Hi. The neuroscience labs we sell to want a mouse stereotaxic frame with a digital readout, a heated base and a motorised syringe injector. They hold an anaesthetised mouse by the ears and front teeth, zero on a skull landmark, move to a target, swing the arm clear to drill, swing it back and inject. Plan on 300 a year.

Each of the three axes needs at least 70 mm of travel, set by hand and readable to 0.02 mm even with the display off. The arm swings away at least a quarter turn and comes back to within 0.1 mm. It tilts at least 30 degrees, nose-to-tail or side-to-side, and a locked tilt shouldn't slip when a hand puts 10 N on the top. Tools weigh up to 500 g, and the needle sees under 1 N sideways. Ears and nose each need 18 mm of height adjustment. The ear bars go from 2 to 20 mm apart, and an adult's incisors sit about 16 mm ahead of the ear line. Anaesthetic gas comes and goes through 6 mm hoses. The surface under the animal warms to 40 °C. The base fits 300 x 300 mm of bench (arm and knobs may overhang), and one person carries it, so 5 kg at most. It gets splashed with saline and wiped with 70% alcohol.

It must take standard 8 mm electrode-holder shanks, and microlitre syringes with 6.5 to 8 mm barrels, flanges up to 16 x 3 mm and a 60 mm stroke, dosing 10 nl from a 10 µl syringe. The control boxes exist: the display counts 5 V quadrature pulses, the syringe box drives a small stepper, and the heater box gives 24 V at up to 3 A. We have CNC mills and lathes, a fitting bench and an assembly room. Outside we can get casting, moulding, printing, sheet metal, grinding, heat treatment, plating, anodising and painting, plus the usual catalogue parts.

---

**What the work asks for**

The needle must be placed to hundredths of a millimetre, yet the arm that carries it has to swing away and tilt. The main loads are small: a 500 g tool (5 N), 1 N sideways at the needle, and a 10 N hand on the top knob. Stiffness and play decide the sizes more than strength does.

**Placing the needle**

1. *One tower at the left.* A bridge over the animal would be stiffer, but it would stand where the drill and the surgeon's hands go. A single tower 103 mm left of the midline leaves the front, right and top open. With the arm at its working stop, the needle runs from about 45 mm left of the midline to 34 mm right of it.

2. *A plate heavy enough for that tower.* The base is 295 x 255 x 9.5 mm aluminium and weighs about 1.9 kg. The same plate in steel would weigh 5.4 kg and break the 5 kg limit. A hand that pushes the top knob outward with 10 N, 0.3 m up, tips with 3 N m. On a plate 255 mm square the weight would resist with only about 2.5 N m, so the left feet stand 45 mm further out and 0.7 kg of stainless sheet lies under the plate's front and right. With the arm swung outward at full reach, the centre of a 500 g injector hangs about 90 mm outside the left feet and tips with 0.44 N m. Plate, ballast and the rest resist with 2.4 + 1.5 + 0.9 = 4.8 N m, which leaves 4.4 N m for the hand. With the slide fully back and the arm swung behind it about 3.4 N m is left, the least with the column upright.

3. *Nose-tail (AP) on a low dovetail.* A rod frame for this travel would fix 144 mm of hardware beside the animal: 124 mm between two 10 mm caps. The dovetail guide takes 43 mm. A brass gib and two set screws remove its side play. In exchange, the column stands up to 85 mm ahead of the guide, where the slide sags about 0.03 mm for each 10 N.

4. *Vertical (DV) and left-right (ML) on unequal rods.* A 10 mm rod in two bushes guides, and a 6 mm rod in one bush stops rotation. At full reach the injector's centre hangs about 120 mm from the bushes, so 5 N x 120³ / (3 x 200,000 x 485) = 0.03 mm. Two 6 mm rods sharing the load would bend 0.12 mm. Nylon-tipped screws press each rod to one side of its bushes. The caps are 124 mm apart; the 41 mm cross block and 3 mm of screw collar and bush flange leave 80 mm of travel.

5. *M6 x 1 lead screws, the same on all axes.* One turn is 1 mm, and 100 ticks on a 35 mm knob give 0.01 mm, spaced 1.1 mm apart at the rim. The lead angle is 3.4 degrees, so the screw holds itself if friction exceeds 0.06. A 2 mm lead would need 0.12, which an oiled brass nut may not give. A wave washer under each knob removes end float.

6. *Magnetic scales for the display.* Each head reads the moving member itself, so play in the nut stays out of the displayed figure. Sealed magnetic heads tolerate saline better than open glass scales. They sit 0.5 mm from the tape, inside their 0.1 to 1 mm range.

**Swinging clear and tilting**

7. *Swivel against a fixed stop.* A stainless fork turns 330 degrees on a brass post, and a lever screw in the post's groove locks it and keeps it on. A 3 mm pin in the slide ends the swing at the working position. With the tilt set left-right, the fork works a quarter turn back from there, and its 5 degree ticks alone could not bring the needle back to 0.1 mm. An M3 screw, parked in the fork's side, then goes across the fork's track and meets the same pin.

8. *Friction tilt, pinned upright.* A toothed joint would hold harder but only at its steps. Here a lever squeezes an aluminium tongue between the fork and a friction plate that cannot turn. With 20 N on the lever, 20 x 21 / (2.24 x 0.234) gives about 800 N of clamp. Then 800 x 0.15 x 2 faces x 11.5 mm is 2.8 N m. A thrust ball bearing keeps the lever's effort in the thread. A removable pin sets the column upright. The column stands on a square, so setting it down a quarter turn on, with the fork turned back by as much, changes a nose-tail tilt to a left-right one.

**Holding, warming and dosing**

9. *Three screw-lifted posts.* A captive M5 screw lifts each carrier, so the head cannot drop while its height is set; a second screw clamps the carrier. The ears get 22 mm and the nose 20.5 mm, where the mask meets the plate first. The 5 x 5 mm acetal ear bars take little heat from the head. The tooth bar draws back until its hooking edge is 17 mm from the ear line. The mask slides on that bar, with one nipple for gas and one for extraction.

10. *Heat from below.* A pad on top would leave edges to catch fluid. A 70 x 70 mm, 48 W pad lies in a pocket under the plate instead. Holding the whole plate 18 K above the room takes about 0.15 m² x 10 W/m²K x 18 K = 27 W.

11. *A screw-driven syringe.* A small stepper turns an M4 x 0.7 screw. On a 10 µl syringe with a 60 mm stroke, 10 nl is 0.06 mm, or 31 degrees of turn. The sprung nut takes up backlash. The syringe is laid in from the side, its flange held both ways, and the pusher has 75 mm of travel. The injector hangs on an 8 mm post, so electrode holders use the same clamp.

**Making 300 a year**

- Base plate: milled, drilled, tapped and powder-coated white, with threads, dowel holes and post slots masked.
- Heater cover: laser-cut from sheet, with plain clearance holes.
- Ballast: laser-cut from 6 mm stainless sheet, with three countersunk holes.
- Posts, carriers, caps, brackets and injector body: milled from aluminium bar and anodised. Pockets need inside radii a cutter can reach.
- Dovetail pair: both flanks milled in one set-up, then hard anodised; 0.2 mm behind the gib leaves room for the coat.
- Cross block and rod caps: rod holes reamed in one set-up at the same spacing.
- Rods and tool post: ground stainless bar, so stock diameters.
- Lead screws, lock screws and nuts: turned; the screws have thread reliefs at their shoulders.
- Ear bars, nose clamp and mask: machined acetal; these quantities don't justify a mould.
- Bought: stepper with screw and nut, read heads and tapes, heater, bushes, thrust bearing, washers, dowels, feet, thumb screws, nipples, plugs and standard screws.

**Putting it together**

1. Bond the heater, fit its cover, the ballast, the feet and the riser's dowels.
2. Screw in the head posts; add carriers, height screws, caps and knobs, then the tooth bar, mask and ear bars.
3. Build the AP slide with gib, nut, screw and read head. Set the riser on its dowels, lower the slide's guide onto them and draw both down with two M6 screws from below.
4. Fit fork, with its stop screw parked, tongue, friction plate, bearing and levers.
5. Press nuts and bushes into the cross block, pass the rods, fit caps, screws and knobs, and set the drag screws before the scale bars and read-head brackets cover them. Set the column on its square.
6. Build the injector, hang it on its post and tie the cables.

**Check against the brief**

The model that follows still lacks the heater's second cut-out, which holds up its release.

- Base within 300 mm: met, 295 x 255 mm.
- 5 kg: to be tested; estimated at 4.6 kg with ballast.
- 70 mm on each axis: met, 80 mm.
- Readable to 0.02 mm without power: met, 0.01 mm ticks. Nut play enters this reading, so approach from one side.
- Quarter-turn swing: met, 330 degrees, or 240 in the left-right setting.
- Return within 0.1 mm: to be tested in both settings. Both stops act at 10.25 mm radius and the midline is 103 mm out, so 0.01 mm at the pin becomes 0.1 mm at the needle. After a change of setting the user must zero again.
- 30 degree tilt both ways: met, 90 degrees.
- 10 N on a locked tilt: to be tested. With 20 N on the lever and 30 degrees of nose-to-tail tilt, (2.8 - 0.6) N m / 0.18 m gives about 12 N. Tilted side-to-side at full reach, a 500 g tool adds 5 N x 0.14 m = 0.7 N m and leaves about 8 N, so the lever then needs about 22 N. A hand can pull it with 30 N, which gives 2.8 x 30 / 20 = 4.2 N m and holds (4.2 - 0.6 - 0.7) N m / 0.18 m = 16 N; the friction of 0.15 in these sums is to be tested.
- 500 g tool: met against tipping with the column upright, where at least 3.4 N m is left for the hand's 3 N m; the tilted column has still to be worked out. The rod bends about 0.03 mm; the sag of the whole arm is to be tested.
- 1 N sideways: to be tested; at full reach it may move the needle about 0.1 mm.
- Head heights of 18 mm: met, 22 and 20.5 mm.
- Ear bars 2 to 20 mm apart: met, from touching to beyond 20.
- Incisors at 16 mm: met, 17 mm.
- 6 mm gas hoses: met, the nipples have 7.2 mm barbs for a 6 mm bore. The snout is the mask's only seal, so leakage is to be tested.
- 40 °C within 3 A: current met, 2 A; temperature to be tested; the animal's protection missed. The 60 °C thermostat protects the plate, not the animal. Stuck on, the heater could hold the plate 48 / 27 x 18 K = 32 K above the room, so an electronic cut-out with its own sensor must switch it off at 42 °C and keep it off; a bimetal thermostat strays by about 5 K, too much for this.
- Syringes and 8 mm shanks: met. Barrels of 6.5 to 8 mm stand 5.8 to 7.5 mm out of their groove, and the clamp grips from 5.3 to 8.8 mm; the flange slot is 18.2 x 3.2 mm, the pusher's travel 75 mm and the tool clamp's bore 8 mm. The 10 nl dose is to be tested.
- Saline and alcohol: missed at the axis knobs, whose wave washers and shim rings are plain steel, which saline rusts; they must change to stainless, and the ISO 2338 pins must be ordered in it. The finishes are to be tested.
- Existing display and syringe boxes: not shown. The heads run on 5 V, but their quadrature output, the current for the 0.6 A stepper and the wiring of the plugs must be matched to these boxes.

Still to be cured: the steel washers and shim rings, and the heater's cut-out. The cut-out's circuit, which must break 2 A at 24 V, and the seat of its sensor have to be worked out. The pad's pocket leaves only 2 mm round the pad, so the cut-out needs a pocket of its own, for which the plate has room to the left, and a wider cover.

Also open: with the slide fully back and the arm swung 135 to 180 degrees from its stop, or 45 to 90 degrees in the left-right setting, the swivel lever can meet the AP read head; its handle must point up when tight, and its hub, 1.4 mm too low to pass over the head's bracket, must sit 2 mm higher, with the post's groove. Two encoder cables bend at about three diameters, and the third at about two while it is coiled, tighter than screened cable should, so the coils must be widened to the bend radius that the cable's maker allows.

design.py (build123d, millimetres) builds the pieces and their assembly, and ends with product, the parts list, where each made piece names the folder of its shop programs. Its other words: bodies: what moves as one, the first standing still; joins: how the copies of a body hold; joints: a tree, each at 0 in the pose drawn; stops: copies that meet at the end of a range; couples: gears, screws, belts and cables; followers: pushed along until they touch; springs: their two ends; cables: drawn only; order: each copy with the way it comes from, and how far; show: about six seconds of the product at work; in_place: wound, tied or threaded where it sits; yearly: how many are made in a year; spec: the ratings, loads, sizes and flows of such a product; turn: leaves its place by turning. Part 1 of 3:

FILE: design.py
"""Digital mouse stereotaxic frame: warming plate, head holder, three-axis manipulator and syringe injector."""
from math import atan, cos, degrees, radians, sin, sqrt, tan

from build123d import *


# Threads, fits and marks
PITCH = {2: 0.4, 2.5: 0.45, 3: 0.5, 4: 0.7, 5: 0.8, 6: 1}  # ISO metric coarse
TAP_DRILL = {2: 1.6, 2.5: 2.05, 3: 2.5, 4: 3.3, 5: 4.2, 6: 5}
CLEAR = {2: 2.4, 2.5: 2.9, 3: 3.4, 4: 4.5, 5: 5.5, 6: 6.6}
COUNTERBORE = {2: 4.2, 2.5: 5, 3: 6, 6: 11}
SINK = 2.24  # ISO 10642 head, in diameters
PLAY, TIGHT, PIN_TIGHT = 0.03, 0.04, 0.02  # running fits, press fits of the nuts and of the pins
CLOSE = 0.02  # fits that locate
TICK = 0.15  # depth of a scale line
KNOB_GAP = 0.55  # under each knob
SMALL_WAVE, NYLON_WASHER = (4.3, 9, 0.1, 0.8), (4.3, 9, 0.8)  # bore, outer diameter, strip, free height; at the height knobs
WAVE, SHIM, PTFE_WASHER = (10.2, 16, 0.2, 0.8), (10, 16, 0.2), (8.4, 16, 1.6)  # at the axes' knobs; this wave is 1.23 high when free
CLAMP_SPRING = (0.5, 4.2, 9.5)  # wire, outer diameter, fitted length; in the nose lever and the barrel clamp

# Base
PLATE, PLATE_T, PLATE_R, PLATE_BEVEL = 255, 9.5, 3, 2
FOOT_D, FOOT_H, FOOT_SEAT, FOOT_PITCH = 21, 10, 2.8, 217
PLATE_OUT, FOOT_OUT = 40, 45  # plate and feet reach further out on the tower's side
BALLAST = [(-60, -122), (94, -122), (94, -94), (122, -94), (122, 50), (51, 50), (51, -86), (-60, -86)]  # under the plate, round the heater's cover
BALLAST_T, BALLAST_AT = 6, ((-50, -108), (82, -108), (86, 40))
TOP = FOOT_H + PLATE_T
RISER_X, RISER_HOLES, RISER_SEAT = 93, (62, 87), 2.5
RISER_W, RISER_L, RISER_H = 24, 37, 28.5
DOWEL_D, DOWEL_L, DOWEL_SEAT, DOWEL_AT = 4, 40, 6, ((8, -6), (-8, 6))  # through the riser, they square the AP axis to the plate
HEATER, HEATER_T, HEATER_Y = 70, 3, -35
COVER, COVER_T, COVER_R, COVER_PITCH = 94, 1.52, 5, 84
WIRE_W = 2.7  # groove that grips the heater's 3 mm lead

# Head holder
POST_W, POST_D, POST_H, CHANNEL_W, CHANNEL_D = 12, 10, 35.5, 8.5, 5
POST_CAP_T, POST_SCALE_Z, POST_SCALE = 4.5, 8.5, 20
TENON_W, TENON_H, TENON_ROOM, POST_SCREW_SEAT = 5, 4, 0.2, 2.8  # each post is let into the plate
STUD_D, STUD_SLOT = 5, 5.2  # the carrier's stud, which its lock screw draws back through the post
EAR_X, EAR_Y, NOSE_Y = 29, 14, 66
CARRIER_W, CARRIER_H, CARRIER_L, CARRIER_EAVE, CARRIER_BACK = 12.5, 13.5, 17, POST_SCALE_Z, 5  # the height is read at the eave
BAR, BAR_HOLE, BAR_Y, BAR_Z = 5, 5.1, 10.5, 5.5  # 5 x 5 ear and tooth bars
EAR_LIFT, NOSE_LIFT = 5.5, 6.5
EAR_BAR_L, EAR_CONE, EAR_SPIGOT, EAR_GAP, EAR_BEVEL = 51, 14, 6, 0.5, 0.8
HEIGHT_THREAD, HEIGHT_JOURNAL, HEIGHT_PILOT = 5, 4, 3
HEIGHT_COLLAR_D, HEIGHT_COLLAR_T, HEIGHT_RELIEF_D, HEIGHT_RELIEF_L, WASHER_SEAT = 8, 1.2, 3.8, 1.6, 9.2
SMALL_KNOB_D, SMALL_KNOB_H, SMALL_HUB_D, SMALL_HUB_H, SMALL_BORE = 12.5, 12.5, 9, 4.5, 7
TOOTH_CRANK, TOOTH_TOP, BLADE_T = 3, 14.5, 1.5
TOOTH_TIP, TOOTH_BLADE, TOOTH_FRONT, TOOTH_FLAT, TOOTH_END = -57, -46, -28, -13, 20
TOOTH_STOP = -16.25  # the carrier's eave enters a notch under the hinge this far, so that the bar draws back for an adult mouse
HINGE_Y, HINGE_Z, HINGE_R, HINGE_PIN, LEVER_FRONT, LEVER_SLOT, CORNER_R = -17, 7, 2.5, 2.5, -33.5, 5.2, 1.25
NOSE_SPRING_Y, NOSE_SPRING_Z, WELL_D, GUIDE_PIN_Y, GUIDE_PIN = -29.5, 2.5, 4.6, -18, 3
NOSE_CLAMP_W, NOSE_CLAMP_L, NOSE_CLAMP_T, NOSE_CLAMP_FRONT = 8, 46, 4.5, -15
NOSE_SCREW_Y, NOSE_SLOT = -23.5, (-0.5, 25.5)
MASK_Y, MASK_W, MASK_L, MASK_LOW, MASK_TOP, MASK_STEP_L, MASK_STEP_Z = 8, 14, 18, -10, 8.5, 5.5, 5
CONE_Z, CONE_D, CONE_RIM, CONE_LIP, CONE_DEPTH = 1, 7.5, 11, 2, 12
SCAVENGE_Z, SCAVENGE_D, PORT_Y, PORT_DEPTH, MASK_SHOULDER = -6.5, 3.5, 8, 4.6, 7.5
SCAVENGE_DEPTH, SCAVENGE_SWEEP, FACET_W, FACET_Z = 15, 25, 6, -1.5  # the lower hose passes behind the left post

# Lead screw drive, the same on all three axes
LEAD_D, LEAD, LEAD_L, JOURNAL = 6, 1, 99, 6
COLLAR_D, COLLAR_T, FLANGE_T, BEARING_D = 9, 2, 1, 8
NUT_D, NUT_L, PASS_D = 9, 12, 7  # nuts and thin bushes are pressed down to a shoulder
KNOB_D, KNOB_H, KNOB_BORE, KNOB_TICKS, KNOB_SET_Z, KNOB_SET_RELIEF = 35, 24, 17, 100, 8, 7
KNOB_RECESS = 16.5  # it centres the washers; the end screw seats the knob on the journal, which sets their load

# Rod arms, vertical (DV) and lateral (ML)
CAP_W, CAP_T, SPAN = 13, 10, 124
THICK_D, THICK_Y, THIN_D, THIN_Y, SPIGOT_D = 10, 12, 6, -11, 6
ROD_GROOVE_D, ROD_GROOVE_W = 5, 3.2  # for the set screws in the caps
UNDERCUT_D, UNDERCUT_R = 5.6, 0.5  # at the thick rod's shoulders
THICK_BUSH, THIN_BUSH, BUSH_L = 12, 10, 10
BLOCK, BLOCK_SIDE, ML_X, ML_Z = 41, 9.5, 13.5, 188
BLOCK_END = 20  # from the crossing of the two screws to the rear face and to the underside
DV_CAP_Z, ML_CAP_Y = 280, 70
TRAVEL = SPAN - BLOCK - COLLAR_T - FLANGE_T
V_BLOCK_T, VEE, VEE_DEPTH = 13, 2, 2.5

# Encoders
SCALE_Y, SCALE_W, SCALE_L, SCALE_T, SCALE_FOOT = -6, 10, 140, 3.5, 3.5
TAPE_T, TAPE_L, AP_TAPE_L, TAPE_GAP = 1.4, 112, 94, 0.5
READER_L, READER_H, READER_W, READER_PITCH = 24, 14, 8, 11
BRACKET_L, BRACKET_T, BRACKET_FLANGE = 27, 3, 16
BRACKET_HOLES = ((THICK_Y, -5), (THICK_Y, 5), (5.5, 8))
DV_READER_Z, ML_READER_Y, AP_READER_Y = -1, -3, 73.5
TAPE_FACE = CAP_W / 2 + SCALE_FOOT + SCALE_T + TAPE_T
READER_BACK = TAPE_FACE + TAPE_GAP + READER_H

# Dovetail slide (AP)
AXIS_X, COLUMN_Y, SWING = -103, -16, 5
AP_Z, AP_CAP_Y = 61, 115
SLIDE_W, SLIDE_T, SLIDE_Z, SLIDE_FRONT, DOVETAIL_H = 20, 8, 67, -32, 5
GUIDE_FRONT, GUIDE_L, GUIDE_RIGHT, GUIDE_LEFT = 50, 43, 22, -30
GIB_T, GIB_W, GIB_NOTCH, GIB_PITCH, GIB_RELIEF = 2, 4.4, 0.4, 28, 8
GIB_GAP = 0.2  # behind the gib, for the hard coat and for adjustment; the gib's screws take it up
PAD_STEP, PAD_STEP_L = 0.5, 5  # the fork's rim passes over the front of the vernier's pad at the end of the travel
STRIP_X, STRIP_T, STRIP_Y, STRIP_PITCH = -7.5, 4, 53, 101
END_PLATE_W, END_SCREW_X, OIL_HOLE = 22, 6, 5.5
SLIDE_TOP = SLIDE_Z + SLIDE_T
GUIDE_Z, GUIDE_Y = TOP + RISER_H, GUIDE_FRONT + GUIDE_L / 2
FLARE = DOVETAIL_H * tan(radians(30))  # 60 degree dovetail

# Swivel and tilt
FORK_D, FORK_FRONT, FORK_BACK, FORK_SHOULDER, PIVOT_Z = 27, 10, 12, 118, 132
TONGUE_W, TONGUE_T, TONGUE_ROOM, TONGUE_RELIEF, TONGUE_DISH, FRICTION_T = 26, 8, 0.2, 20, 0.3, 3
SQUARE_L, SQUARE_HOLE, SQUARE_BEVEL, BOSS_W, BOSS_L = 9.5, 8.05, 2, 8, 14  # the column fits the tongue's square in four ways
SHANK_D, LAND_L, RACE_D, RACE_T, RACE_HOLE = 6, 4, 12, 4.5, 12.2  # the tilt lock's shank and its F6-12M thrust bearing
ANGLE_DIAL = (0.794, 0.15, 72, [2.3, 1.1, 1.7, 1.1, 1.7, 1.1])  # 5 degree ticks of swivel and tilt
LOCATE_Z, LOCATE_D, LOCATE_THREAD, LOCATE_L = -9.5, 3, 4, 11  # the pin that sets the column upright
LOCATE_HEAD_D, LOCATE_HEAD_H, LOCATE_RELIEF_D, LOCATE_RELIEF_L = 7, 5, 3, 1.3
PIVOT_D, PIVOT_H, GROOVE_D, GROOVE_W, GROOVE_Z, POST_THREAD = 14, 32, 11, 5.2, 26, 13
PIVOT_SEAT_D, PIVOT_SEAT_H = 10, 3  # the post's spigot in the slide
STOP_D, STOP_L, STOP_OUT, STOP_R = 3, 10, 3.5, 10.25  # the pin that brings the arm back square to the slide
TRACK_W, TRACK_DEPTH, TRACK_FROM, TRACK_ARC = 3.2, 4, -179.5, 329  # its track in the fork
STOP_SCREW_Z, STOP_SCREW_L, STOP_SCREW_DEPTH = (2.2, 10), 5, 5.5  # an M3 screw, across the track for the left-right tilt or parked above it
LOCK_D, HUB_D, HUB_H, TILT_HUB_H, SWIVEL_LOCK_L, LOCK_THREAD = 5, 9, 8, 13.5, 10, 4.8
LOCK_RELIEF_D, TILT_RELIEF_L, SWIVEL_RELIEF_L = 4, 1.3, 2  # behind their threads, so that both locks draw in until they clamp
HANDLE_L, HANDLE_BALL, HANDLE_PIN = 24, 5.5, 3

# Tool clamp and post
CLAMP_H, CLAMP_T, CLAMP_BOSS, CLAMP_REACH = 12, 8, 14, 24.5
CLAMP_HEAD_D, CLAMP_HEAD_H, CLAMP_SCREW_L, CLAMP_THREAD = 11.5, 6, 17, 12
TOOL_D, TOOL_L = 8, 195  # 8 mm electrode holder shank
CLAMP_Y = ML_CAP_Y - SPAN - V_BLOCK_T + VEE

# Injector, about the motor's axis and the top of its housing
INJECTOR_AT = (24.5, -97, 143)
BOX, BOX_R, BOX_AT, BOX_H, BOX_ROOF, LID_H, LID_FLOOR = 36, 5, (3.5, 1), 42.5, 4, 12.5, 2.5
ROOM = [(-10.5, -15.4), (13, -15.4), (13, -9), (19.5, -9), (19.5, 11), (4.5, 11), (4.5, 15.5), (-4.5, 15.5), (-4.5, 11), (-10.5, 11)]
ROOM_R, LID_HOLES, GROMMET_HOLE, WHEEL_HOLE = 4.1, ((17, -12.8), (-10, 14.8)), 8, 8.5
MOTOR, MOTOR_L, MOTOR_PITCH, MOTOR_PILOT, PILOT_DEPTH = 20, 38, 16, 15, 2  # NEMA 8
FEED_D, FEED_LEAD = 4, 0.7
SPINE_W, SPINE_D, SPINE_H, SPINE_BAR, SPINE_TOP, SPINE_STEP, SPINE_MARKS = 9, 28, 101, 5, 6, 0.5, (15, 86)
PUSHER_Z, PUSHER_T, PUSHER_END, FEED_NUT_D, FEED_NUT_L, FEED_FLANGE_T = 29.5, 9, 12.5, 7, 14, 3
FEED_RELIEF = (-7.5, -1.5)  # the sprung nut has no thread here, where the pusher's set screw bears
FEED_NUT_HOLES = ((7.5, -3.5), (-7.5, 3.5))
SYRINGE_X, SYRINGE_Y, SYRINGE_D = -18, 6.5, 8  # microlitre syringe, barrel 6.5 to 8 mm, flange to 16 x 3; it is laid in from the left
ROD_X, ROD_SLOT, LIP_SLOT, FLANGE_Z, FLANGE_W, FLANGE_SLOT = -17, 2.5, 5, 3.4, 15, 3.2  # for its plunger and flange
CRADLE_W, CRADLE_DEPTH = 4, 0.8  # the groove that lines the barrel up
THUMB_AT, THUMB_LIFT, THUMB_WELL = (-19.5, -1.5), 6, 3
SEAT_LEFT, SEAT_L, SEAT_H, SEAT_LEG, SEAT_HOLES = -25, 13, 6.5, 3, ((-3.5, -6.5), (-3.5, -12))
JAW_GAP, JAW_Z, JAW_REACH, JAW_STROKE, JAW_PIN_L, JAW_L, JAW_W, JAW_H, JAW_LEG = 7, -38, 9, 3.5, 18, 13, 9, 7, 3
JAW_PAD, SCOOP, SCOOP_D = 2.7, 1, 9.5  # the pad that bears on the barrel
THUMB_SPRING = (0.6, 7, THUMB_WELL + THUMB_LIFT)  # wire, outer diameter, fitted length
MOUNT_Z, MOUNT_H, MOUNT_D, MOUNT_W, MOUNT_HOLES = -27, 15, 16, 19, ((7, -16), (7, -23))
BOX_LEFT, BOX_RIGHT, BOX_BACK = BOX_AT[0] - BOX / 2, BOX_AT[0] + BOX / 2, BOX_AT[1] + BOX / 2
TOOL_AT = (ML_X + CLAMP_REACH - INJECTOR_AT[0], CLAMP_Y - CLAMP_BOSS / 2 - INJECTOR_AT[1])

X, Y, Z = Vector(1, 0, 0), Vector(0, 1, 0), Vector(0, 0, 1)
ABOVE, BELOW = (Align.CENTER, Align.CENTER, Align.MIN), (Align.CENTER, Align.CENTER, Align.MAX)


# Features. A place is a point on a face with z along the face's outward normal; holes and screws share them.
def at(x, y, z, out=Z):
    return Plane((x, y, z), z_dir=out).location


def drill(places, d, depth):
    with Locations(*places):
        Cylinder(d / 2, depth, align=BELOW, mode=Mode.SUBTRACT)


def tap(places, d, depth):
    drill(places, d, depth)
    drill(places, TAP_DRILL[d], depth + 2 * PITCH[d])


def counterbore(places, d, depth, through):
    drill(places, COUNTERBORE[d], depth)
    drill(places, CLEAR[d], through)


def countersink(places, d, through):
    drill(places, CLEAR[d], through)
    with Locations(*places):
        Cone(0, SINK * d / 2, SINK * d / 2, align=BELOW, mode=Mode.SUBTRACT)


def block(x, y, z, mode=Mode.ADD):
    with Locations((sum(x) / 2, sum(y) / 2, sum(z) / 2)):
        Box(x[1] - x[0], y[1] - y[0], z[1] - z[0], mode=mode)


def engrave(lines, out, depth=TICK):
    """Vee grooves, each from a point to a point on a face whose normal is out."""
    cuts = []
    for a, b in lines:
        a, b = Vector(a), Vector(b)
        side = (b - a).normalized().cross(out) * 2 * depth
        section = Wire.make_polygon([a - out * depth, a + out * depth + side, a + out * depth - side])
        cuts.append(Solid.extrude(Face(section), b - a))
    add(cuts, mode=Mode.SUBTRACT)


def turned(profile):
    """A solid about z from (radius, z) corners."""
    with BuildPart() as body:
        with BuildSketch(Plane.XZ):
            Polygon(*[(0, profile[0][1]), *profile, (0, profile[-1][1])], align=None)
        revolve()
    return body.part


def steps(start, *lengths, ends=(0.3, 0.3)):
    """The corners of a shaft that runs from start through each (diameter, up to z), chamfered at both ends."""
    starts = [start, *(z for d, z in lengths)]
    corners = [corner for (d, z1), z0 in zip(lengths, starts) for corner in ((d / 2, z0), (d / 2, z1))]
    (r0, z0), (r1, z1) = corners[0], corners[-1]
    return [(r0 - ends[0], z0), (r0, z0 + ends[0]), *corners[1:-1], (r1, z1 - ends[1]), (r1 - ends[1], z1)]


def knurl(d, z0, z1, count):
    with Locations((0, 0, z0)), PolarLocations(d / 2, count):
        Box(0.4, 0.4, z1 - z0, rotation=(0, 0, 45), align=ABOVE, mode=Mode.SUBTRACT)


def flutes(d, end, groove, depth, count, lengths, only=None):
    """Round-bottomed grooves in a rim, from an end face: count to a turn, or only the first so many. Their lengths repeat."""
    for k, length in enumerate(lengths):
        number = len(range(k, only or count, len(lengths)))
        with Locations(end), PolarLocations((d + groove) / 2 - depth, number, k * 360 / count, number * len(lengths) * 360 / count):
            Cylinder(groove / 2, length, align=BELOW, mode=Mode.SUBTRACT)


def nearest(sketch, *points):
    return [sketch.vertices().sort_by_distance((*point, 0))[0] for point in points]


def square(pitch, x=0, y=0):
    return [(x + i * pitch / 2, y + j * pitch / 2) for i in (-1, 1) for j in (-1, 1)]


# Base
POSTS = [Pos(-EAR_X, EAR_Y, 0), Pos(EAR_X, EAR_Y, 0), Pos(-BAR_Y, NOSE_Y, 0) * Rot(0, 0, 90)]
TENON_Y, TENON_FLOOR = POST_D - TENON_W / 2, PLATE_T - TENON_H - TENON_ROOM
POST_FEET = [at(side * (POST_W - TENON_W) / 2, TENON_Y, 0, -Z) for side in (-1, 1)]
POST_TOPS = [at(x, 7, POST_H) for x in (-3, 3)]
FEET = [at(x - FOOT_OUT if x < 0 else x, y, 0, -Z) for x, y in square(FOOT_PITCH)]
BALLAST_HOLES = [at(x, y, 0, -Z) for x, y in BALLAST_AT]
COVER_HOLES = [at(x, y, 0, -Z) for x, y in square(COVER_PITCH, 0, HEATER_Y)]
RISER = Pos(-RISER_X, sum(RISER_HOLES) / 2, 0)
DOWELS = [RISER * Pos(x, y, 0) for x, y in DOWEL_AT]


def make_base_plate():
    with BuildPart() as plate:
        with BuildSketch(), Locations((-PLATE_OUT / 2, 0)):
            RectangleRounded(PLATE + PLATE_OUT, PLATE, PLATE_R)
        extrude(amount=PLATE_T)
        chamfer(plate.edges().group_by(Axis.Z)[-1], PLATE_BEVEL)
        with BuildSketch(), Locations((0, HEATER_Y)):  # heater pocket
            RectangleRounded(HEATER + 4, HEATER + 4, 5)
        extrude(amount=HEATER_T, mode=Mode.SUBTRACT)
        block((-WIRE_W / 2, WIRE_W / 2), (HEATER_Y, PLATE / 2), (0, HEATER_T), Mode.SUBTRACT)
        tap(FEET + BALLAST_HOLES, 4, 6.5)
        tap(COVER_HOLES, 3, 5.5)
        counterbore([at(x, y, 0, -Z) for x in (-RISER_X, RISER_X) for y in RISER_HOLES], 6, PLATE_T - RISER_SEAT, PLATE_T)
        with BuildSketch(Plane.XY.offset(TENON_FLOOR)), Locations(*[post * Pos(0, TENON_Y) for post in POSTS]):
            SlotOverall(POST_W + PLAY, TENON_W + PLAY)
        extrude(amount=PLATE_T, mode=Mode.SUBTRACT)
        counterbore([post * hole for post in POSTS for hole in POST_FEET], 2.5, POST_SCREW_SEAT, PLATE_T)
        drill([dowel * Pos(0, 0, PLATE_T) for dowel in DOWELS], DOWEL_D - PIN_TIGHT, DOWEL_SEAT)
        drill([post * at(0, 0, PLATE_T) for post in POSTS], HEIGHT_PILOT + 0.2, 4)  # steadies the height screw
    return plate.part


def make_heater_cover():
    with BuildPart() as cover:
        with BuildSketch(), Locations((0, HEATER_Y)):
            RectangleRounded(COVER, COVER, COVER_R)
        extrude(amount=COVER_T)
        drill(COVER_HOLES, CLEAR[3], COVER_T)
    return cover.part


def make_ballast():
    with BuildPart() as ballast:
        with BuildSketch() as outline:
            Polygon(*BALLAST, align=None)
            fillet(outline.vertices(), 3)
        extrude(amount=BALLAST_T)
        countersink(BALLAST_HOLES, 4, BALLAST_T)
    return ballast.part


def make_riser():
    with BuildPart() as riser:
        Box(RISER_W, RISER_L, RISER_H, align=ABOVE)
        drill([at(0, y - sum(RISER_HOLES) / 2, RISER_H) for y in RISER_HOLES], CLEAR[6], RISER_H)
        drill([at(x, y, RISER_H) for x, y in DOWEL_AT], DOWEL_D + CLOSE, RISER_H)
    return riser.part


# Head holder
HEIGHT_TRAVEL = POST_H - CARRIER_H

def post_ticks(x):
    return [((x, 0, POST_SCALE_Z + k), (x, 2.5 if k % 5 == 0 else 1.5, POST_SCALE_Z + k)) for k in range(POST_SCALE + 1)]


def make_post():
    with BuildPart() as post:
        block((-POST_W / 2, POST_W / 2), (0, POST_D), (0, POST_H))
        block((-CHANNEL_W / 2, CHANNEL_W / 2), (0, CHANNEL_D), (0, POST_H), Mode.SUBTRACT)
        with BuildSketch(), Locations((0, TENON_Y)):
            SlotOverall(POST_W, TENON_W)
        extrude(amount=-TENON_H)
        with BuildSketch(Plane.XZ), Locations((0, BAR_Z + HEIGHT_TRAVEL / 2)):
            SlotCenterToCenter(HEIGHT_TRAVEL, STUD_SLOT, rotation=90)
        extrude(amount=-POST_D, mode=Mode.SUBTRACT)
        tap([Pos(0, 0, -TENON_H) * hole for hole in POST_FEET], 2.5, 6.2)
        tap(POST_TOPS, 2, 4.5)
        engrave(post_ticks(POST_W / 2), X)
        engrave(post_ticks(-POST_W / 2), -X)
    return post.part


def make_post_cap():
    with BuildPart() as cap:
        Cylinder(POST_W / 2, POST_CAP_T, align=ABOVE)
        block((-POST_W / 2, POST_W / 2), (0, POST_D), (0, POST_CAP_T))
        drill([at(0, 0, POST_CAP_T)], HEIGHT_JOURNAL, POST_CAP_T)
        drill([at(0, 0, POST_CAP_T)], WASHER_SEAT, NYLON_WASHER[2])
        drill([at(0, 0, 0, -Z)], WASHER_SEAT, HEIGHT_COLLAR_T + NYLON_WASHER[2])
        counterbore([Pos(0, 0, POST_CAP_T - POST_H) * hole for hole in POST_TOPS], 2, 2.2, POST_CAP_T)
    return cap.part


BAR_LOCK = Pos(0, -BAR_Y, BAR_Z) * Rot(45, 0, 0)  # the thumb screw presses the bar into the opposite corner
ROOF = (CARRIER_L - BAR_Y + CARRIER_EAVE - BAR_Z) / sqrt(2)

CARRIER_LOCK = at(0, POST_D, BAR_Z, Y)  # this screw clamps the carrier's shoulders to the post


def make_carrier():
    side, tongue = CARRIER_W / 2, CHANNEL_W / 2 - PLAY
    stud = CARRIER_LOCK * Pos(0, 0, -0.2)
    with BuildPart() as carrier:
        with BuildSketch(Plane.YZ):
            Polygon((-CARRIER_L, 0), (0, 0), (0, CARRIER_H), (CARRIER_H - CARRIER_EAVE - CARRIER_L, CARRIER_H), (-CARRIER_L, CARRIER_EAVE), align=None)
        extrude(amount=side, both=True)
        with BuildSketch(Plane.XZ.offset(CARRIER_BACK)):
            Polygon((side, CARRIER_EAVE), (side, CARRIER_H), (3, CARRIER_H), align=None)
            mirror(about=Plane.YZ)
        extrude(amount=CARRIER_L, mode=Mode.SUBTRACT)
        block((-tongue, tongue), (0, CHANNEL_D - 0.1), (0, CARRIER_H))
        with Locations(stud):
            Cylinder(STUD_D / 2, POST_D - CHANNEL_D, align=BELOW)
        tap([stud], 3, 5.6)
        block((-side, side), (-BAR_Y - BAR_HOLE / 2, -BAR_Y + BAR_HOLE / 2), (BAR_Z - BAR_HOLE / 2, BAR_Z + BAR_HOLE / 2), Mode.SUBTRACT)
        drill([at(0, 0, CARRIER_H)], HEIGHT_THREAD, CARRIER_H)
        drill([BAR_LOCK * Pos(0, 0, ROOF)], 3, ROOF)
    return carrier.part


SMALL_KNOB_Z = POST_H + POST_CAP_T + KNOB_GAP
HEIGHT_TOP = SMALL_KNOB_Z + SMALL_BORE - 1
HEIGHT_SCREW = steps(-3, (HEIGHT_PILOT, 0.5), (HEIGHT_THREAD, POST_H - HEIGHT_RELIEF_L), (HEIGHT_RELIEF_D, POST_H),
                     (HEIGHT_COLLAR_D, POST_H + HEIGHT_COLLAR_T), (HEIGHT_JOURNAL - PLAY, HEIGHT_TOP))
HEIGHT_KNOB = steps(0, (SMALL_HUB_D, SMALL_HUB_H), (SMALL_KNOB_D, SMALL_KNOB_H), ends=(0.2, 0.5))
HEIGHT_GRIP = (1.587, 0.15, 40, [SMALL_KNOB_H - SMALL_HUB_H])  # groove, depth, count, lengths


def make_height_screw():
    return turned(HEIGHT_SCREW)


def make_height_knob():
    with BuildPart() as knob:
        add(turned(HEIGHT_KNOB))
        flutes(SMALL_KNOB_D, at(0, 0, SMALL_KNOB_H), *HEIGHT_GRIP)
        drill([at(0, 0, 0, -Z)], HEIGHT_JOURNAL, SMALL_BORE)
        drill([at(SMALL_HUB_D / 2, 0, SMALL_HUB_H / 2, X)], 2.5, SMALL_HUB_D / 2)
    return knob.part


EAR_BAR = [(0.4, 0), (3.6, EAR_CONE), (3.6, EAR_BAR_L), (2, EAR_BAR_L), (2, EAR_BAR_L + EAR_SPIGOT)]
EAR_TICKS = [((BAR / 2, -1 if k % 5 == 0 else 0.2, 18 + k), (BAR / 2, BAR / 2, 18 + k)) for k in range(26)]


def make_ear_bar():
    """Along z from its point."""
    with BuildPart() as bar:
        add(turned(EAR_BAR))
        with BuildSketch() as section:
            Rectangle(BAR, BAR)
            chamfer(section.vertices().group_by(Axis.X)[-1], EAR_BEVEL)  # the thumb screw bears here
        extrude(amount=EAR_BAR_L + EAR_SPIGOT, mode=Mode.INTERSECT)
        engrave(EAR_TICKS, X)
    return bar.part


INCISOR_Y, INCISOR_D = TOOTH_TIP + 3, 2.6
HINGE, TOOTH_BACK = at(NOSE_CLAMP_W / 2, HINGE_Y, HINGE_Z, X), HINGE_Y + HINGE_R
LEVER_ROOF = HINGE_Z + HINGE_R + 0.3
NOSE_CLOSE = degrees(atan((HINGE_Z - TOOTH_CRANK - BAR / 2) / (HINGE_Y - LEVER_FRONT)))  # then the pad is 3 mm over the blade


def make_tooth_bar():
    half, low = BAR / 2, TOOTH_CRANK - BAR / 2
    with BuildPart() as bar:
        with BuildSketch(Plane.YZ) as side:
            Polygon((TOOTH_TIP, low), (TOOTH_FRONT, low), (TOOTH_FRONT, -half), (TOOTH_END, -half), (TOOTH_END, half), (TOOTH_STOP, half), (TOOTH_STOP, HINGE_Z),
                    (HINGE_Y, HINGE_Z), (LEVER_FRONT, low + BAR), (TOOTH_BLADE, low + BAR), (TOOTH_BLADE, low + BLADE_T), (TOOTH_TIP, low + BLADE_T), align=None)
            with Locations((HINGE_Y, HINGE_Z)):
                Circle(HINGE_R)
            fillet(nearest(side, (TOOTH_FRONT, low), (HINGE_Y - HINGE_R, HINGE_Z), (TOOTH_BLADE, low + BLADE_T)), CORNER_R)
            with Locations((0, half + CORNER_R)):
                SlotCenterToCenter(-2 * TOOTH_STOP, 2 * CORNER_R, mode=Mode.SUBTRACT)
        extrude(amount=NOSE_CLAMP_W / 2, both=True)
        for cheek in ((-BAR, -half), (half, BAR)):
            for ends in ((TOOTH_TIP, LEVER_FRONT), (HINGE_Y - HINGE_R - CORNER_R - 0.5, TOOTH_END)):
                block(cheek, ends, (-half, TOOTH_TOP), Mode.SUBTRACT)
        with BuildSketch(Plane.XZ.offset(-TOOTH_END)), Locations((half, half)):  # the thumb screw bears here
            RegularPolygon(EAR_BEVEL, 4)
        extrude(amount=TOOTH_END - TOOTH_FLAT, mode=Mode.SUBTRACT)
        drill([HINGE], HINGE_PIN - PIN_TIGHT, NOSE_CLAMP_W)
        drill([at(0, INCISOR_Y, low + BLADE_T)], INCISOR_D, BLADE_T)
        drill([at(0, NOSE_SPRING_Y, HINGE_Z)], WELL_D, HINGE_Z - NOSE_SPRING_Z)
        drill([at(0, NOSE_SCREW_Y, HINGE_Z)], 3, HINGE_Z + half)
    return bar.part


def make_nose_lever():
    """It carries the nose clamp. The thumb screw tips it down against its spring."""
    with BuildPart() as lever:
        with BuildSketch(Plane.YZ) as side:
            Polygon((LEVER_FRONT, HINGE_Z), (TOOTH_BACK, HINGE_Z), (TOOTH_BACK, TOOTH_TOP), (LEVER_FRONT, TOOTH_TOP), align=None)
            with Locations((HINGE_Y, HINGE_Z)):
                Circle(HINGE_R)
            fillet(nearest(side, (HINGE_Y - HINGE_R, HINGE_Z)), CORNER_R)
        extrude(amount=NOSE_CLAMP_W / 2, both=True)
        with BuildSketch(), Locations((0, HINGE_Y)):
            SlotCenterToCenter(2 * (HINGE_Y - NOSE_SCREW_Y), LEVER_SLOT, rotation=90)
        extrude(amount=LEVER_ROOF, mode=Mode.SUBTRACT)
        drill([HINGE], HINGE_PIN + PLAY, NOSE_CLAMP_W)
        drill([at(0, NOSE_SCREW_Y, TOOTH_TOP)], CLEAR[4], TOOTH_TOP)
        drill([at(0, GUIDE_PIN_Y, TOOTH_TOP)], GUIDE_PIN - PIN_TIGHT, TOOTH_TOP)
        drill([at(0, NOSE_SPRING_Y, NOSE_SPRING_Z, -Z)], WELL_D, CLAMP_SPRING[2])
    return lever.part


def make_nose_clamp():
    """About its thumb screw; it is drawn back while the mask is on."""
    with BuildPart() as clamp:
        with BuildSketch(Plane.YZ) as side, Locations((NOSE_CLAMP_FRONT, 0)):
            Polygon((0, -4.5), (3, -4.5), (3, 0), (NOSE_CLAMP_L, 0), (NOSE_CLAMP_L, NOSE_CLAMP_T), (3, NOSE_CLAMP_T), (0, 1), align=None)
            fillet(nearest(side, (NOSE_CLAMP_FRONT + 3, 0)), CORNER_R)
            with Locations((1.5, -4.5)):  # the pad that bears on the snout
                Circle(1.5)
            with Locations((-0.3, -1.6)):
                Circle(1.4, mode=Mode.SUBTRACT)
        extrude(amount=NOSE_CLAMP_W / 2, both=True)
        with BuildSketch(), Locations((0, sum(NOSE_SLOT) / 2)):
            SlotCenterToCenter(NOSE_SLOT[1] - NOSE_SLOT[0], CLEAR[3], rotation=90)
        extrude(amount=NOSE_CLAMP_T, mode=Mode.SUBTRACT)
    return clamp.part


FACET = Pos(-MASK_W / 2, MASK_L - FACET_W * cos(radians(SCAVENGE_SWEEP)), 0) * Rot(0, 0, -SCAVENGE_SWEEP)
MASK_PORTS = [Pos(0, PORT_Y, CONE_Z) * Rot(0, -45, 0) * Pos(0, 0, MASK_SHOULDER), FACET * at(0, FACET_W / 2, SCAVENGE_Z + 1, -X)]
MASK_LOCK = at(MASK_W / 2, MASK_L - 3, -1, X)


def make_gas_mask():
    """About the tooth bar. Gas enters the nose cone from the upper port and is drawn off below it."""
    with BuildPart() as mask:
        with BuildSketch(Plane.XZ) as section, Locations((0, MASK_LOW)):
            Rectangle(MASK_W, MASK_TOP - MASK_LOW, align=(Align.CENTER, Align.MIN))
            fillet(section.vertices().group_by(Axis.Y)[0], 2.5)
            chamfer(section.vertices().group_by(Axis.Y)[-1], MASK_W / 2 + MASK_TOP - CONE_Z - MASK_SHOULDER * sqrt(2))
        extrude(amount=-MASK_L)
        block((-MASK_W, MASK_W), (MASK_L - MASK_STEP_L, MASK_L), (MASK_STEP_Z, MASK_TOP), Mode.SUBTRACT)  # it passes under the nose clamp's pad
        with Locations(FACET):
            block((-FACET_W, 0), (0, FACET_W), (MASK_LOW, FACET_Z), Mode.SUBTRACT)
        with Locations(at(0, 0, CONE_Z, -Y)):
            Cylinder(CONE_RIM / 2, CONE_LIP, align=ABOVE)
        drill([at(0, -CONE_LIP, CONE_Z, -Y)], CONE_D, CONE_DEPTH + CONE_LIP)
        block((-BAR_HOLE / 2, BAR_HOLE / 2), (-CONE_LIP, MASK_L), (-BAR_HOLE / 2, BAR_HOLE / 2), Mode.SUBTRACT)
        drill([at(0, 0, SCAVENGE_Z, -Y)], SCAVENGE_D, SCAVENGE_DEPTH)
        tap(MASK_PORTS, 4, PORT_DEPTH)
        drill([MASK_LOCK], 3, MASK_W / 2)
    return mask.part


# Lead screw drive: z runs toward the knob from the inner face of the bearing cap, y toward the thick rod
KNOB_Z = CAP_T + KNOB_GAP
SHIM_Z = CAP_T + PTFE_WASHER[2]
RECESS_DEPTH = SHIM_Z + SHIM[2] + WAVE[3] - KNOB_Z
THREAD_Z = -FLANGE_T - COLLAR_T
RELIEF_D, RELIEF_L, KNOB_SCREW_DEPTH, JOURNAL_END = 4.6, 2.5, 7.5, KNOB_Z + KNOB_BORE
LEAD_SCREW = steps(THREAD_Z - LEAD_L, (LEAD_D, THREAD_Z - RELIEF_L), (RELIEF_D, THREAD_Z), (COLLAR_D, -FLANGE_T), (JOURNAL - PLAY, JOURNAL_END), ends=(0.7, 0.3))
LEAD_NUT = steps(-NUT_L, (NUT_D + TIGHT, 0), ends=(0.4, 0.2))
KNOB = steps(0, (KNOB_D, KNOB_H), ends=(0.2, 1))


def make_lead_screw():
    with BuildPart() as screw:
        add(turned(LEAD_SCREW))
        tap([at(0, 0, JOURNAL_END)], 4, KNOB_SCREW_DEPTH)
    return screw.part


def make_lead_nut():
    with BuildPart() as nut:
        add(turned(LEAD_NUT))
        drill([at(0, 0, 0)], LEAD_D, NUT_L)
    return nut.part


KNOB_GRIP = (2.381, 0.2, 80, [KNOB_H / 2])
KNOB_DIAL = (0.794, 0.12, KNOB_TICKS, [4.5, 2, 2, 2, 2, 3.2, 2, 2, 2, 2])  # round-bottomed ticks
KNOB_SET = at(0, KNOB_D / 2, KNOB_SET_Z, Y)


def make_knob():
    with BuildPart() as knob:
        add(turned(KNOB))
        flutes(KNOB_D, at(0, 0, KNOB_H), *KNOB_GRIP)
        flutes(KNOB_D, Rot(180, 0, 0), *KNOB_DIAL)
        drill([at(0, 0, 0, -Z)], KNOB_RECESS, RECESS_DEPTH)
        drill([at(0, 0, 0, -Z)], JOURNAL, KNOB_BORE)
        drill([at(0, 0, KNOB_H)], CLEAR[4], KNOB_H)
        drill([KNOB_SET], CLEAR[3], KNOB_SET_RELIEF)
        drill([KNOB_SET], 3, KNOB_D / 2)
    return knob.part


# Rod arms
ROD_TICKS = [((-2, (THICK_D - PLAY) / 2, z), (2, (THICK_D - PLAY) / 2, z)) for z in range(THREAD_Z, THREAD_Z - TRAVEL - BLOCK_END - 1, -1)]
ROD_GROOVES = [(z - ROD_GROOVE_W / 2, z + ROD_GROOVE_W / 2) for z in (-SPAN - CAP_T / 2, CAP_T / 2)]
UNDERCUTS = (-SPAN - UNDERCUT_R, UNDERCUT_R)
THICK_ROD = steps(-SPAN - CAP_T, (SPIGOT_D - PLAY, -SPAN), (THICK_D - PLAY, 0), (SPIGOT_D - PLAY, CAP_T))
THIN_ROD = steps(-SPAN - CAP_T, (THIN_D - PLAY, CAP_T))


def guide_rod(profile):
    with BuildPart() as rod:
        add(turned(profile))
        with BuildSketch(Plane.XZ), Locations(*[(ROD_GROOVE_D / 2, low) for low, high in ROD_GROOVES]):
            Rectangle(1, ROD_GROOVE_W, align=Align.MIN)
        revolve(mode=Mode.SUBTRACT)
    return rod.part


def make_thick_rod():
    with BuildPart() as rod:
        add(guide_rod(THICK_ROD))
        with Locations(*[(0, 0, z) for z in UNDERCUTS]):
            Torus(UNDERCUT_D / 2 + UNDERCUT_R, UNDERCUT_R, mode=Mode.SUBTRACT)
        engrave(ROD_TICKS, Y)
    return rod.part


def make_thin_rod():
    return guide_rod(THIN_ROD)


def rod_locks(z):
    return [at(CAP_W / 2, y, z, X) for y in (THIN_Y, THICK_Y)]


def rod_cap(thick):
    """The part that all four arm ends share, from z = 0 down."""
    with BuildPart() as cap:
        with BuildSketch(), Locations((0, (THICK_Y + THIN_Y) / 2)):
            SlotCenterToCenter(THICK_Y - THIN_Y, CAP_W, rotation=90)
        extrude(amount=-thick)
        drill([at(0, y, 0) for y in (THIN_Y, THICK_Y)], SPIGOT_D, thick)
        drill(rod_locks(-CAP_T / 2), 3, CAP_W / 2)
        drill([at(CAP_W / 2, SCALE_Y, -CAP_T / 2, X)], 2.5, CAP_W)
    return cap.part


DIAL_INDEXES = [[(0, y, z) for z in (1, -CAP_T - 1)] for y in (THICK_Y + CAP_W / 2, THIN_Y - CAP_W / 2)]


def make_bearing_cap():
    with BuildPart() as cap:
        add(rod_cap(CAP_T))
        drill([at(0, 0, 0)], BEARING_D, CAP_T)
        for index, out in zip(DIAL_INDEXES, (Y, -Y)):  # the knob's ticks are read against them
            engrave([index], out)
    return cap.part


def make_v_block():
    with BuildPart() as cap:
        add(rod_cap(V_BLOCK_T))
        with BuildSketch(Plane.YZ), Locations((0, -V_BLOCK_T)):  # 90 degree seat for the tool clamp
            Trapezoid(CLAMP_H, VEE_DEPTH, 45, align=(Align.CENTER, Align.MIN))
        extrude(amount=CAP_W, both=True, mode=Mode.SUBTRACT)
        drill([at(0, 0, 0)], 5, V_BLOCK_T)
    return cap.part


FOOT_Z = DV_CAP_Z - SPAN
SQUARE_LOCK = at(0, 0, -CAP_T / 2, Y - X)  # the set screw presses the square into the opposite corner


def make_column_foot():
    with BuildPart() as foot:
        add(rod_cap(CAP_T))
        with BuildSketch(), Locations(Rot(0, 0, 135)):
            Rectangle(BOSS_L, BOSS_W, align=(Align.MIN, Align.CENTER))
        extrude(amount=-CAP_T)
        with BuildSketch():
            Rectangle(SQUARE_HOLE, SQUARE_HOLE)
        extrude(amount=-CAP_T, mode=Mode.SUBTRACT)
        drill([SQUARE_LOCK * Pos(0, 0, BOSS_L)], 4, BOSS_L)
    return foot.part


IN_BLOCK = [Pos(0, 0, DV_READER_Z), Plane((ML_X, ML_READER_Y, 0), x_dir=-X, z_dir=Y).location]  # the two read heads
BRACKET_FEET = [at(-BLOCK_SIDE, y, z, -X) for y, z in BRACKET_HOLES]
BLOCK_TOP, BLOCK_RIGHT = BLOCK - BLOCK_END, ML_X + BLOCK_SIDE
# A nylon-tipped screw at each rod presses it to one side of its bushes, across the line of the two rods
DRAG_TIPS = [reader * at((PLAY - d) / 2, y, z, -X) for reader, beside in zip(IN_BLOCK, (8, 17)) for d, y, z in ((THICK_D, THICK_Y, 0), (THIN_D, THIN_Y, beside))]
THIN_SEATS = [at(0, THIN_Y, BLOCK_TOP), at(ML_X, 0, THIN_Y, -Y)]
NOTCH_X, NOTCH_Z, BLOCK_BEVEL, WINDOW_Y, WINDOW_L, WINDOW_W = 7, 4.7, 4, -0.5, 17, 8
WINDOW_INDEX = [(ML_X - WINDOW_W, 0, BLOCK_TOP), (BLOCK_RIGHT, 0, BLOCK_TOP)]


def make_cross_block():
    with BuildPart() as cross:
        block((-BLOCK_SIDE, BLOCK_RIGHT), (-BLOCK_TOP, BLOCK_END), (-BLOCK_END, BLOCK_TOP))
        chamfer(cross.edges().filter_by(Axis.Y).group_by(Axis.Z)[-1].sort_by(Axis.X)[-1], BLOCK_BEVEL)
        with BuildSketch(Plane.XZ), Locations((NOTCH_X, NOTCH_Z)):
            RectangleRounded(BLOCK, BLOCK, 3.5, align=(Align.MIN, Align.MAX))
        extrude(amount=BLOCK_TOP, mode=Mode.SUBTRACT)
        with BuildSketch(Plane.XY.offset(BLOCK_TOP)), Locations((ML_X, WINDOW_Y)):  # the rod's scale is read here
            RectangleRounded(WINDOW_W, WINDOW_L, 2.1)
        extrude(amount=-THICK_BUSH / 2, mode=Mode.SUBTRACT)
        engrave([WINDOW_INDEX], Z)
        for offset, d, depth in ((THICK_Y, THICK_BUSH, BLOCK), (0, NUT_D, NUT_L), (0, PASS_D, BLOCK), (THIN_Y, PASS_D, BLOCK)):
            drill([at(0, offset, BLOCK_TOP), at(ML_X, BLOCK_END, offset, Y)], d, depth)
        drill(THIN_SEATS, THIN_BUSH, BUSH_L)
        tap([reader * hole for reader in IN_BLOCK for hole in BRACKET_FEET], 2, 3.8)
        drill([tip * Pos(0, 0, 8) for tip in DRAG_TIPS], 4, 9)
    return cross.part


# Encoders
SCALE_HOLES = [at(-CAP_W / 2 - SCALE_FOOT - SCALE_T, SCALE_Y, z, -X) for z in (CAP_T / 2, -SPAN - CAP_T / 2)]


def make_scale_bar():
    side, ends = (SCALE_Y - SCALE_W / 2, SCALE_Y + SCALE_W / 2), (-(SPAN + SCALE_L) / 2, (SCALE_L - SPAN) / 2)
    with BuildPart() as bar:
        block((-CAP_W / 2 - SCALE_FOOT - SCALE_T, -CAP_W / 2), side, ends)
        block((-CAP_W / 2 - SCALE_FOOT, 0), side, (-SPAN, 0), Mode.SUBTRACT)
        drill(SCALE_HOLES, CLEAR[2.5], SCALE_FOOT + SCALE_T)
    return bar.part

def make_scale_strip():
    with BuildPart() as strip:
        block((-SCALE_W / 2, SCALE_W / 2), (-STRIP_PITCH / 2 - 3, AP_CAP_Y - STRIP_Y), (0, STRIP_T))
        drill([at(0, y, STRIP_T) for y in (-STRIP_PITCH / 2, STRIP_PITCH / 2)], CLEAR[2.5], STRIP_T)
    return strip.part


READER_HOLES = [at(-READER_BACK - BRACKET_T, SCALE_Y, z, -X) for z in (-READER_PITCH / 2, READER_PITCH / 2)]


def make_reader_bracket():
    foot, back, low = -BLOCK_SIDE, -READER_BACK, SCALE_Y - READER_W / 2 - 1
    with BuildPart() as bracket:
        with BuildSketch():
            Polygon((foot, 0), (foot, BRACKET_FLANGE), (foot - BRACKET_T, BRACKET_FLANGE), (foot - BRACKET_T, BRACKET_T),
                    (back - BRACKET_T, BRACKET_T), (back - BRACKET_T, low), (back, low), (back, 0), align=None)
        extrude(amount=BRACKET_L / 2, both=True)
        drill([hole * Pos(0, 0, BRACKET_T) for hole in BRACKET_FEET], CLEAR[2], BRACKET_T)
        countersink(READER_HOLES, 2, BRACKET_T)
    return bracket.part


# Dovetail slide, about the AP screw's vertical plane, in the plate's y and z
END_SCREWS = [at(x, AP_CAP_Y, SLIDE_Z + SLIDE_T / 2, Y) for x in (-END_SCREW_X, END_SCREW_X)]
STRIP_HOLES = [at(STRIP_X, STRIP_Y + y, SLIDE_TOP) for y in (-STRIP_PITCH / 2, STRIP_PITCH / 2)]
AP_FORWARD = AP_CAP_Y + THREAD_Z - GUIDE_FRONT - GUIDE_L
JAW_TOP = SLIDE_Z + DOVETAIL_H

SLIDE_TICKS = [((SLIDE_W / 2 - (4 if k % 5 == 0 else 2.5), GUIDE_Y + AP_FORWARD - k, SLIDE_TOP), (SLIDE_W / 2, GUIDE_Y + AP_FORWARD - k, SLIDE_TOP)) for k in range(-10, TRAVEL + 1)]
VERNIER_X = SLIDE_W / 2 + 0.2
VERNIER_TICKS = [((VERNIER_X, GUIDE_Y + 0.9 * k, SLIDE_TOP), (VERNIER_X + (4 if k % 5 == 0 else 2.5), GUIDE_Y + 0.9 * k, SLIDE_TOP)) for k in range(11)]
SWIVEL_INDEX = [(0, SLIDE_FRONT - 1, SLIDE_TOP), (0, COLUMN_Y - FORK_D / 2 + 0.5, SLIDE_TOP)]
GIB = Pos(-SLIDE_W / 2 - FLARE, GUIDE_Y, SLIDE_Z) * Rot(0, -60, 0) * Pos(0.3, 0, 0)  # on the left flank, z outward
GIB_ROOM = (GIB_T + GIB_GAP) / cos(radians(30))
GIB_SCREW_Z = SLIDE_Z + 3.1
GIB_SCREWS = [at(GUIDE_LEFT, GUIDE_Y + y, GIB_SCREW_Z, -X) for y in (-GIB_PITCH / 2, GIB_PITCH / 2)]
AP_READER = Plane((STRIP_X + SCALE_Y, AP_READER_Y, SLIDE_TOP + STRIP_T + TAPE_T - TAPE_FACE), x_dir=-Z, z_dir=Y).location


def make_dovetail_slide():
    half = SLIDE_W / 2
    with BuildPart() as slide:
        with BuildSketch(Plane.XZ.offset(-AP_CAP_Y)):
            Polygon((0, SLIDE_Z), (half + FLARE, SLIDE_Z), (half, JAW_TOP), (half, SLIDE_TOP), (0, SLIDE_TOP), align=None)
            mirror(about=Plane.YZ)
        extrude(amount=AP_CAP_Y - SLIDE_FRONT)
        drill([at(0, COLUMN_Y, SLIDE_TOP)], PIVOT_SEAT_D, PIVOT_SEAT_H + 0.3)
        drill([at(0, COLUMN_Y, SLIDE_TOP)], CLEAR[6], SLIDE_T)
        drill([at(0, COLUMN_Y - STOP_R, SLIDE_TOP)], STOP_D - PIN_TIGHT, SLIDE_T)
        drill([at(0.5, AP_CAP_Y - 13, SLIDE_TOP)], OIL_HOLE, SLIDE_T)  # oil hole over the screw
        drill(STRIP_HOLES, 2.5, SLIDE_T)
        tap(END_SCREWS, 3, 6.5)
        engrave([*SLIDE_TICKS, SWIVEL_INDEX], Z)
    return slide.part


def make_dovetail_guide():
    right, left, ends = SLIDE_W / 2 + PLAY, -SLIDE_W / 2 - GIB_ROOM, (GUIDE_FRONT, GUIDE_FRONT + GUIDE_L)
    with BuildPart() as guide:
        block((GUIDE_LEFT, GUIDE_RIGHT), ends, (GUIDE_Z, JAW_TOP))
        block((GUIDE_LEFT, STRIP_X - SCALE_W / 2 - 0.3), ends, (JAW_TOP, SLIDE_TOP))  # pad for the read head
        block((VERNIER_X, GUIDE_RIGHT), ends, (JAW_TOP, SLIDE_TOP))  # the vernier lies level with its scale
        block((VERNIER_X, GUIDE_RIGHT), (GUIDE_FRONT, GUIDE_FRONT + PAD_STEP_L), (SLIDE_TOP - PAD_STEP, SLIDE_TOP), Mode.SUBTRACT)
        with BuildSketch(Plane.XZ.offset(-GUIDE_FRONT)):
            Polygon((left - FLARE, SLIDE_Z), (right + FLARE, SLIDE_Z), (right, JAW_TOP), (left, JAW_TOP), align=None)
        extrude(amount=-GUIDE_L, mode=Mode.SUBTRACT)
        drill([at(0, ends[1], AP_Z, Y)], NUT_D, NUT_L)
        drill([at(0, ends[1], AP_Z, Y)], PASS_D, GUIDE_L)
        drill([dowel * at(-AXIS_X, 0, GUIDE_Z, -Z) for dowel in DOWELS], DOWEL_D + CLOSE, DOWEL_SEAT + 0.5)
        tap([at(-RISER_X - AXIS_X, y, GUIDE_Z, -Z) for y in RISER_HOLES], 6, 11)
        drill(GIB_SCREWS, CLEAR[3], GIB_RELIEF)
        drill(GIB_SCREWS, 3, left - GUIDE_LEFT + 1)
        tap([AP_READER * hole for hole in BRACKET_FEET], 2, 3.8)
        engrave(VERNIER_TICKS, Z)
    return guide.part


def make_gib():
    with BuildPart() as gib:
        block((0, GIB_W), (-GUIDE_L / 2, GUIDE_L / 2), (0, GIB_T))
        for y in (-GIB_PITCH / 2, GIB_PITCH / 2):  # the screws' tips keep it in place
            block((0, GIB_W), (y - 1.7, y + 1.7), (GIB_T - GIB_NOTCH, GIB_T), Mode.SUBTRACT)
    return gib.part


AP_INDEX = [(0, SLIDE_TOP - AP_Z, z) for z in (-1, CAP_T + 1)]  # the knob's ticks are read against it


def make_end_plate():
    """In the drive's own axes."""
    with BuildPart() as plate:
        with BuildSketch() as outline, Locations((0, SLIDE_TOP - AP_Z)):
            Rectangle(END_PLATE_W, END_PLATE_W, align=(Align.CENTER, Align.MAX))
            fillet(outline.vertices().group_by(Axis.Y)[0], 6)
        extrude(amount=CAP_T)
        drill([at(0, 0, CAP_T)], BEARING_D, CAP_T)
        counterbore([at(x, SLIDE_Z + SLIDE_T / 2 - AP_Z, CAP_T) for x in (-END_SCREW_X, END_SCREW_X)], 3, 3.5, CAP_T)
        engrave([AP_INDEX], Y)
    return plate.part


# Swivel and tilt
SWIVEL_POST = steps(-PIVOT_SEAT_H, (PIVOT_SEAT_D - CLOSE, 0), (PIVOT_D - PLAY, GROOVE_Z - GROOVE_W / 2), (GROOVE_D, GROOVE_Z + GROOVE_W / 2),
                    (PIVOT_D - PLAY, PIVOT_H), ends=(0.3, 0.5))


def make_swivel_post():
    with BuildPart() as post:
        add(turned(SWIVEL_POST))
        tap([at(0, 0, -PIVOT_SEAT_H, -Z)], 6, POST_THREAD)
    return post.part


FORK_PIVOT = PIVOT_Z - SLIDE_TOP
FORK_SLOT = FORK_PIVOT - TONGUE_W / 2 - 0.05  # the friction plate stands on this floor, and the tongue lies on it at 90 degrees
FRICTION_Y = -TONGUE_T / 2 - FRICTION_T
SLOT_SIDES, FORK_FLATS = (FRICTION_Y - TONGUE_ROOM, TONGUE_T / 2), ((-FORK_D / 2, -FORK_FRONT), (FORK_BACK, FORK_D / 2))
FORK_PIVOT_HOLE, LOCATE_HOLE = (at(0, FORK_BACK, FORK_PIVOT + z, Y) for z in (0, LOCATE_Z))
STOP_SCREW_TURN = -90 - degrees(atan(STOP_D / sqrt(STOP_R ** 2 - STOP_D ** 2)))  # screw and pin, both 3 mm, meet a quarter turn from the track's end
STOP_HOLE, PARK_HOLE = (Rot(0, 0, STOP_SCREW_TURN) * at(FORK_D / 2, 0, z, X) for z in STOP_SCREW_Z)
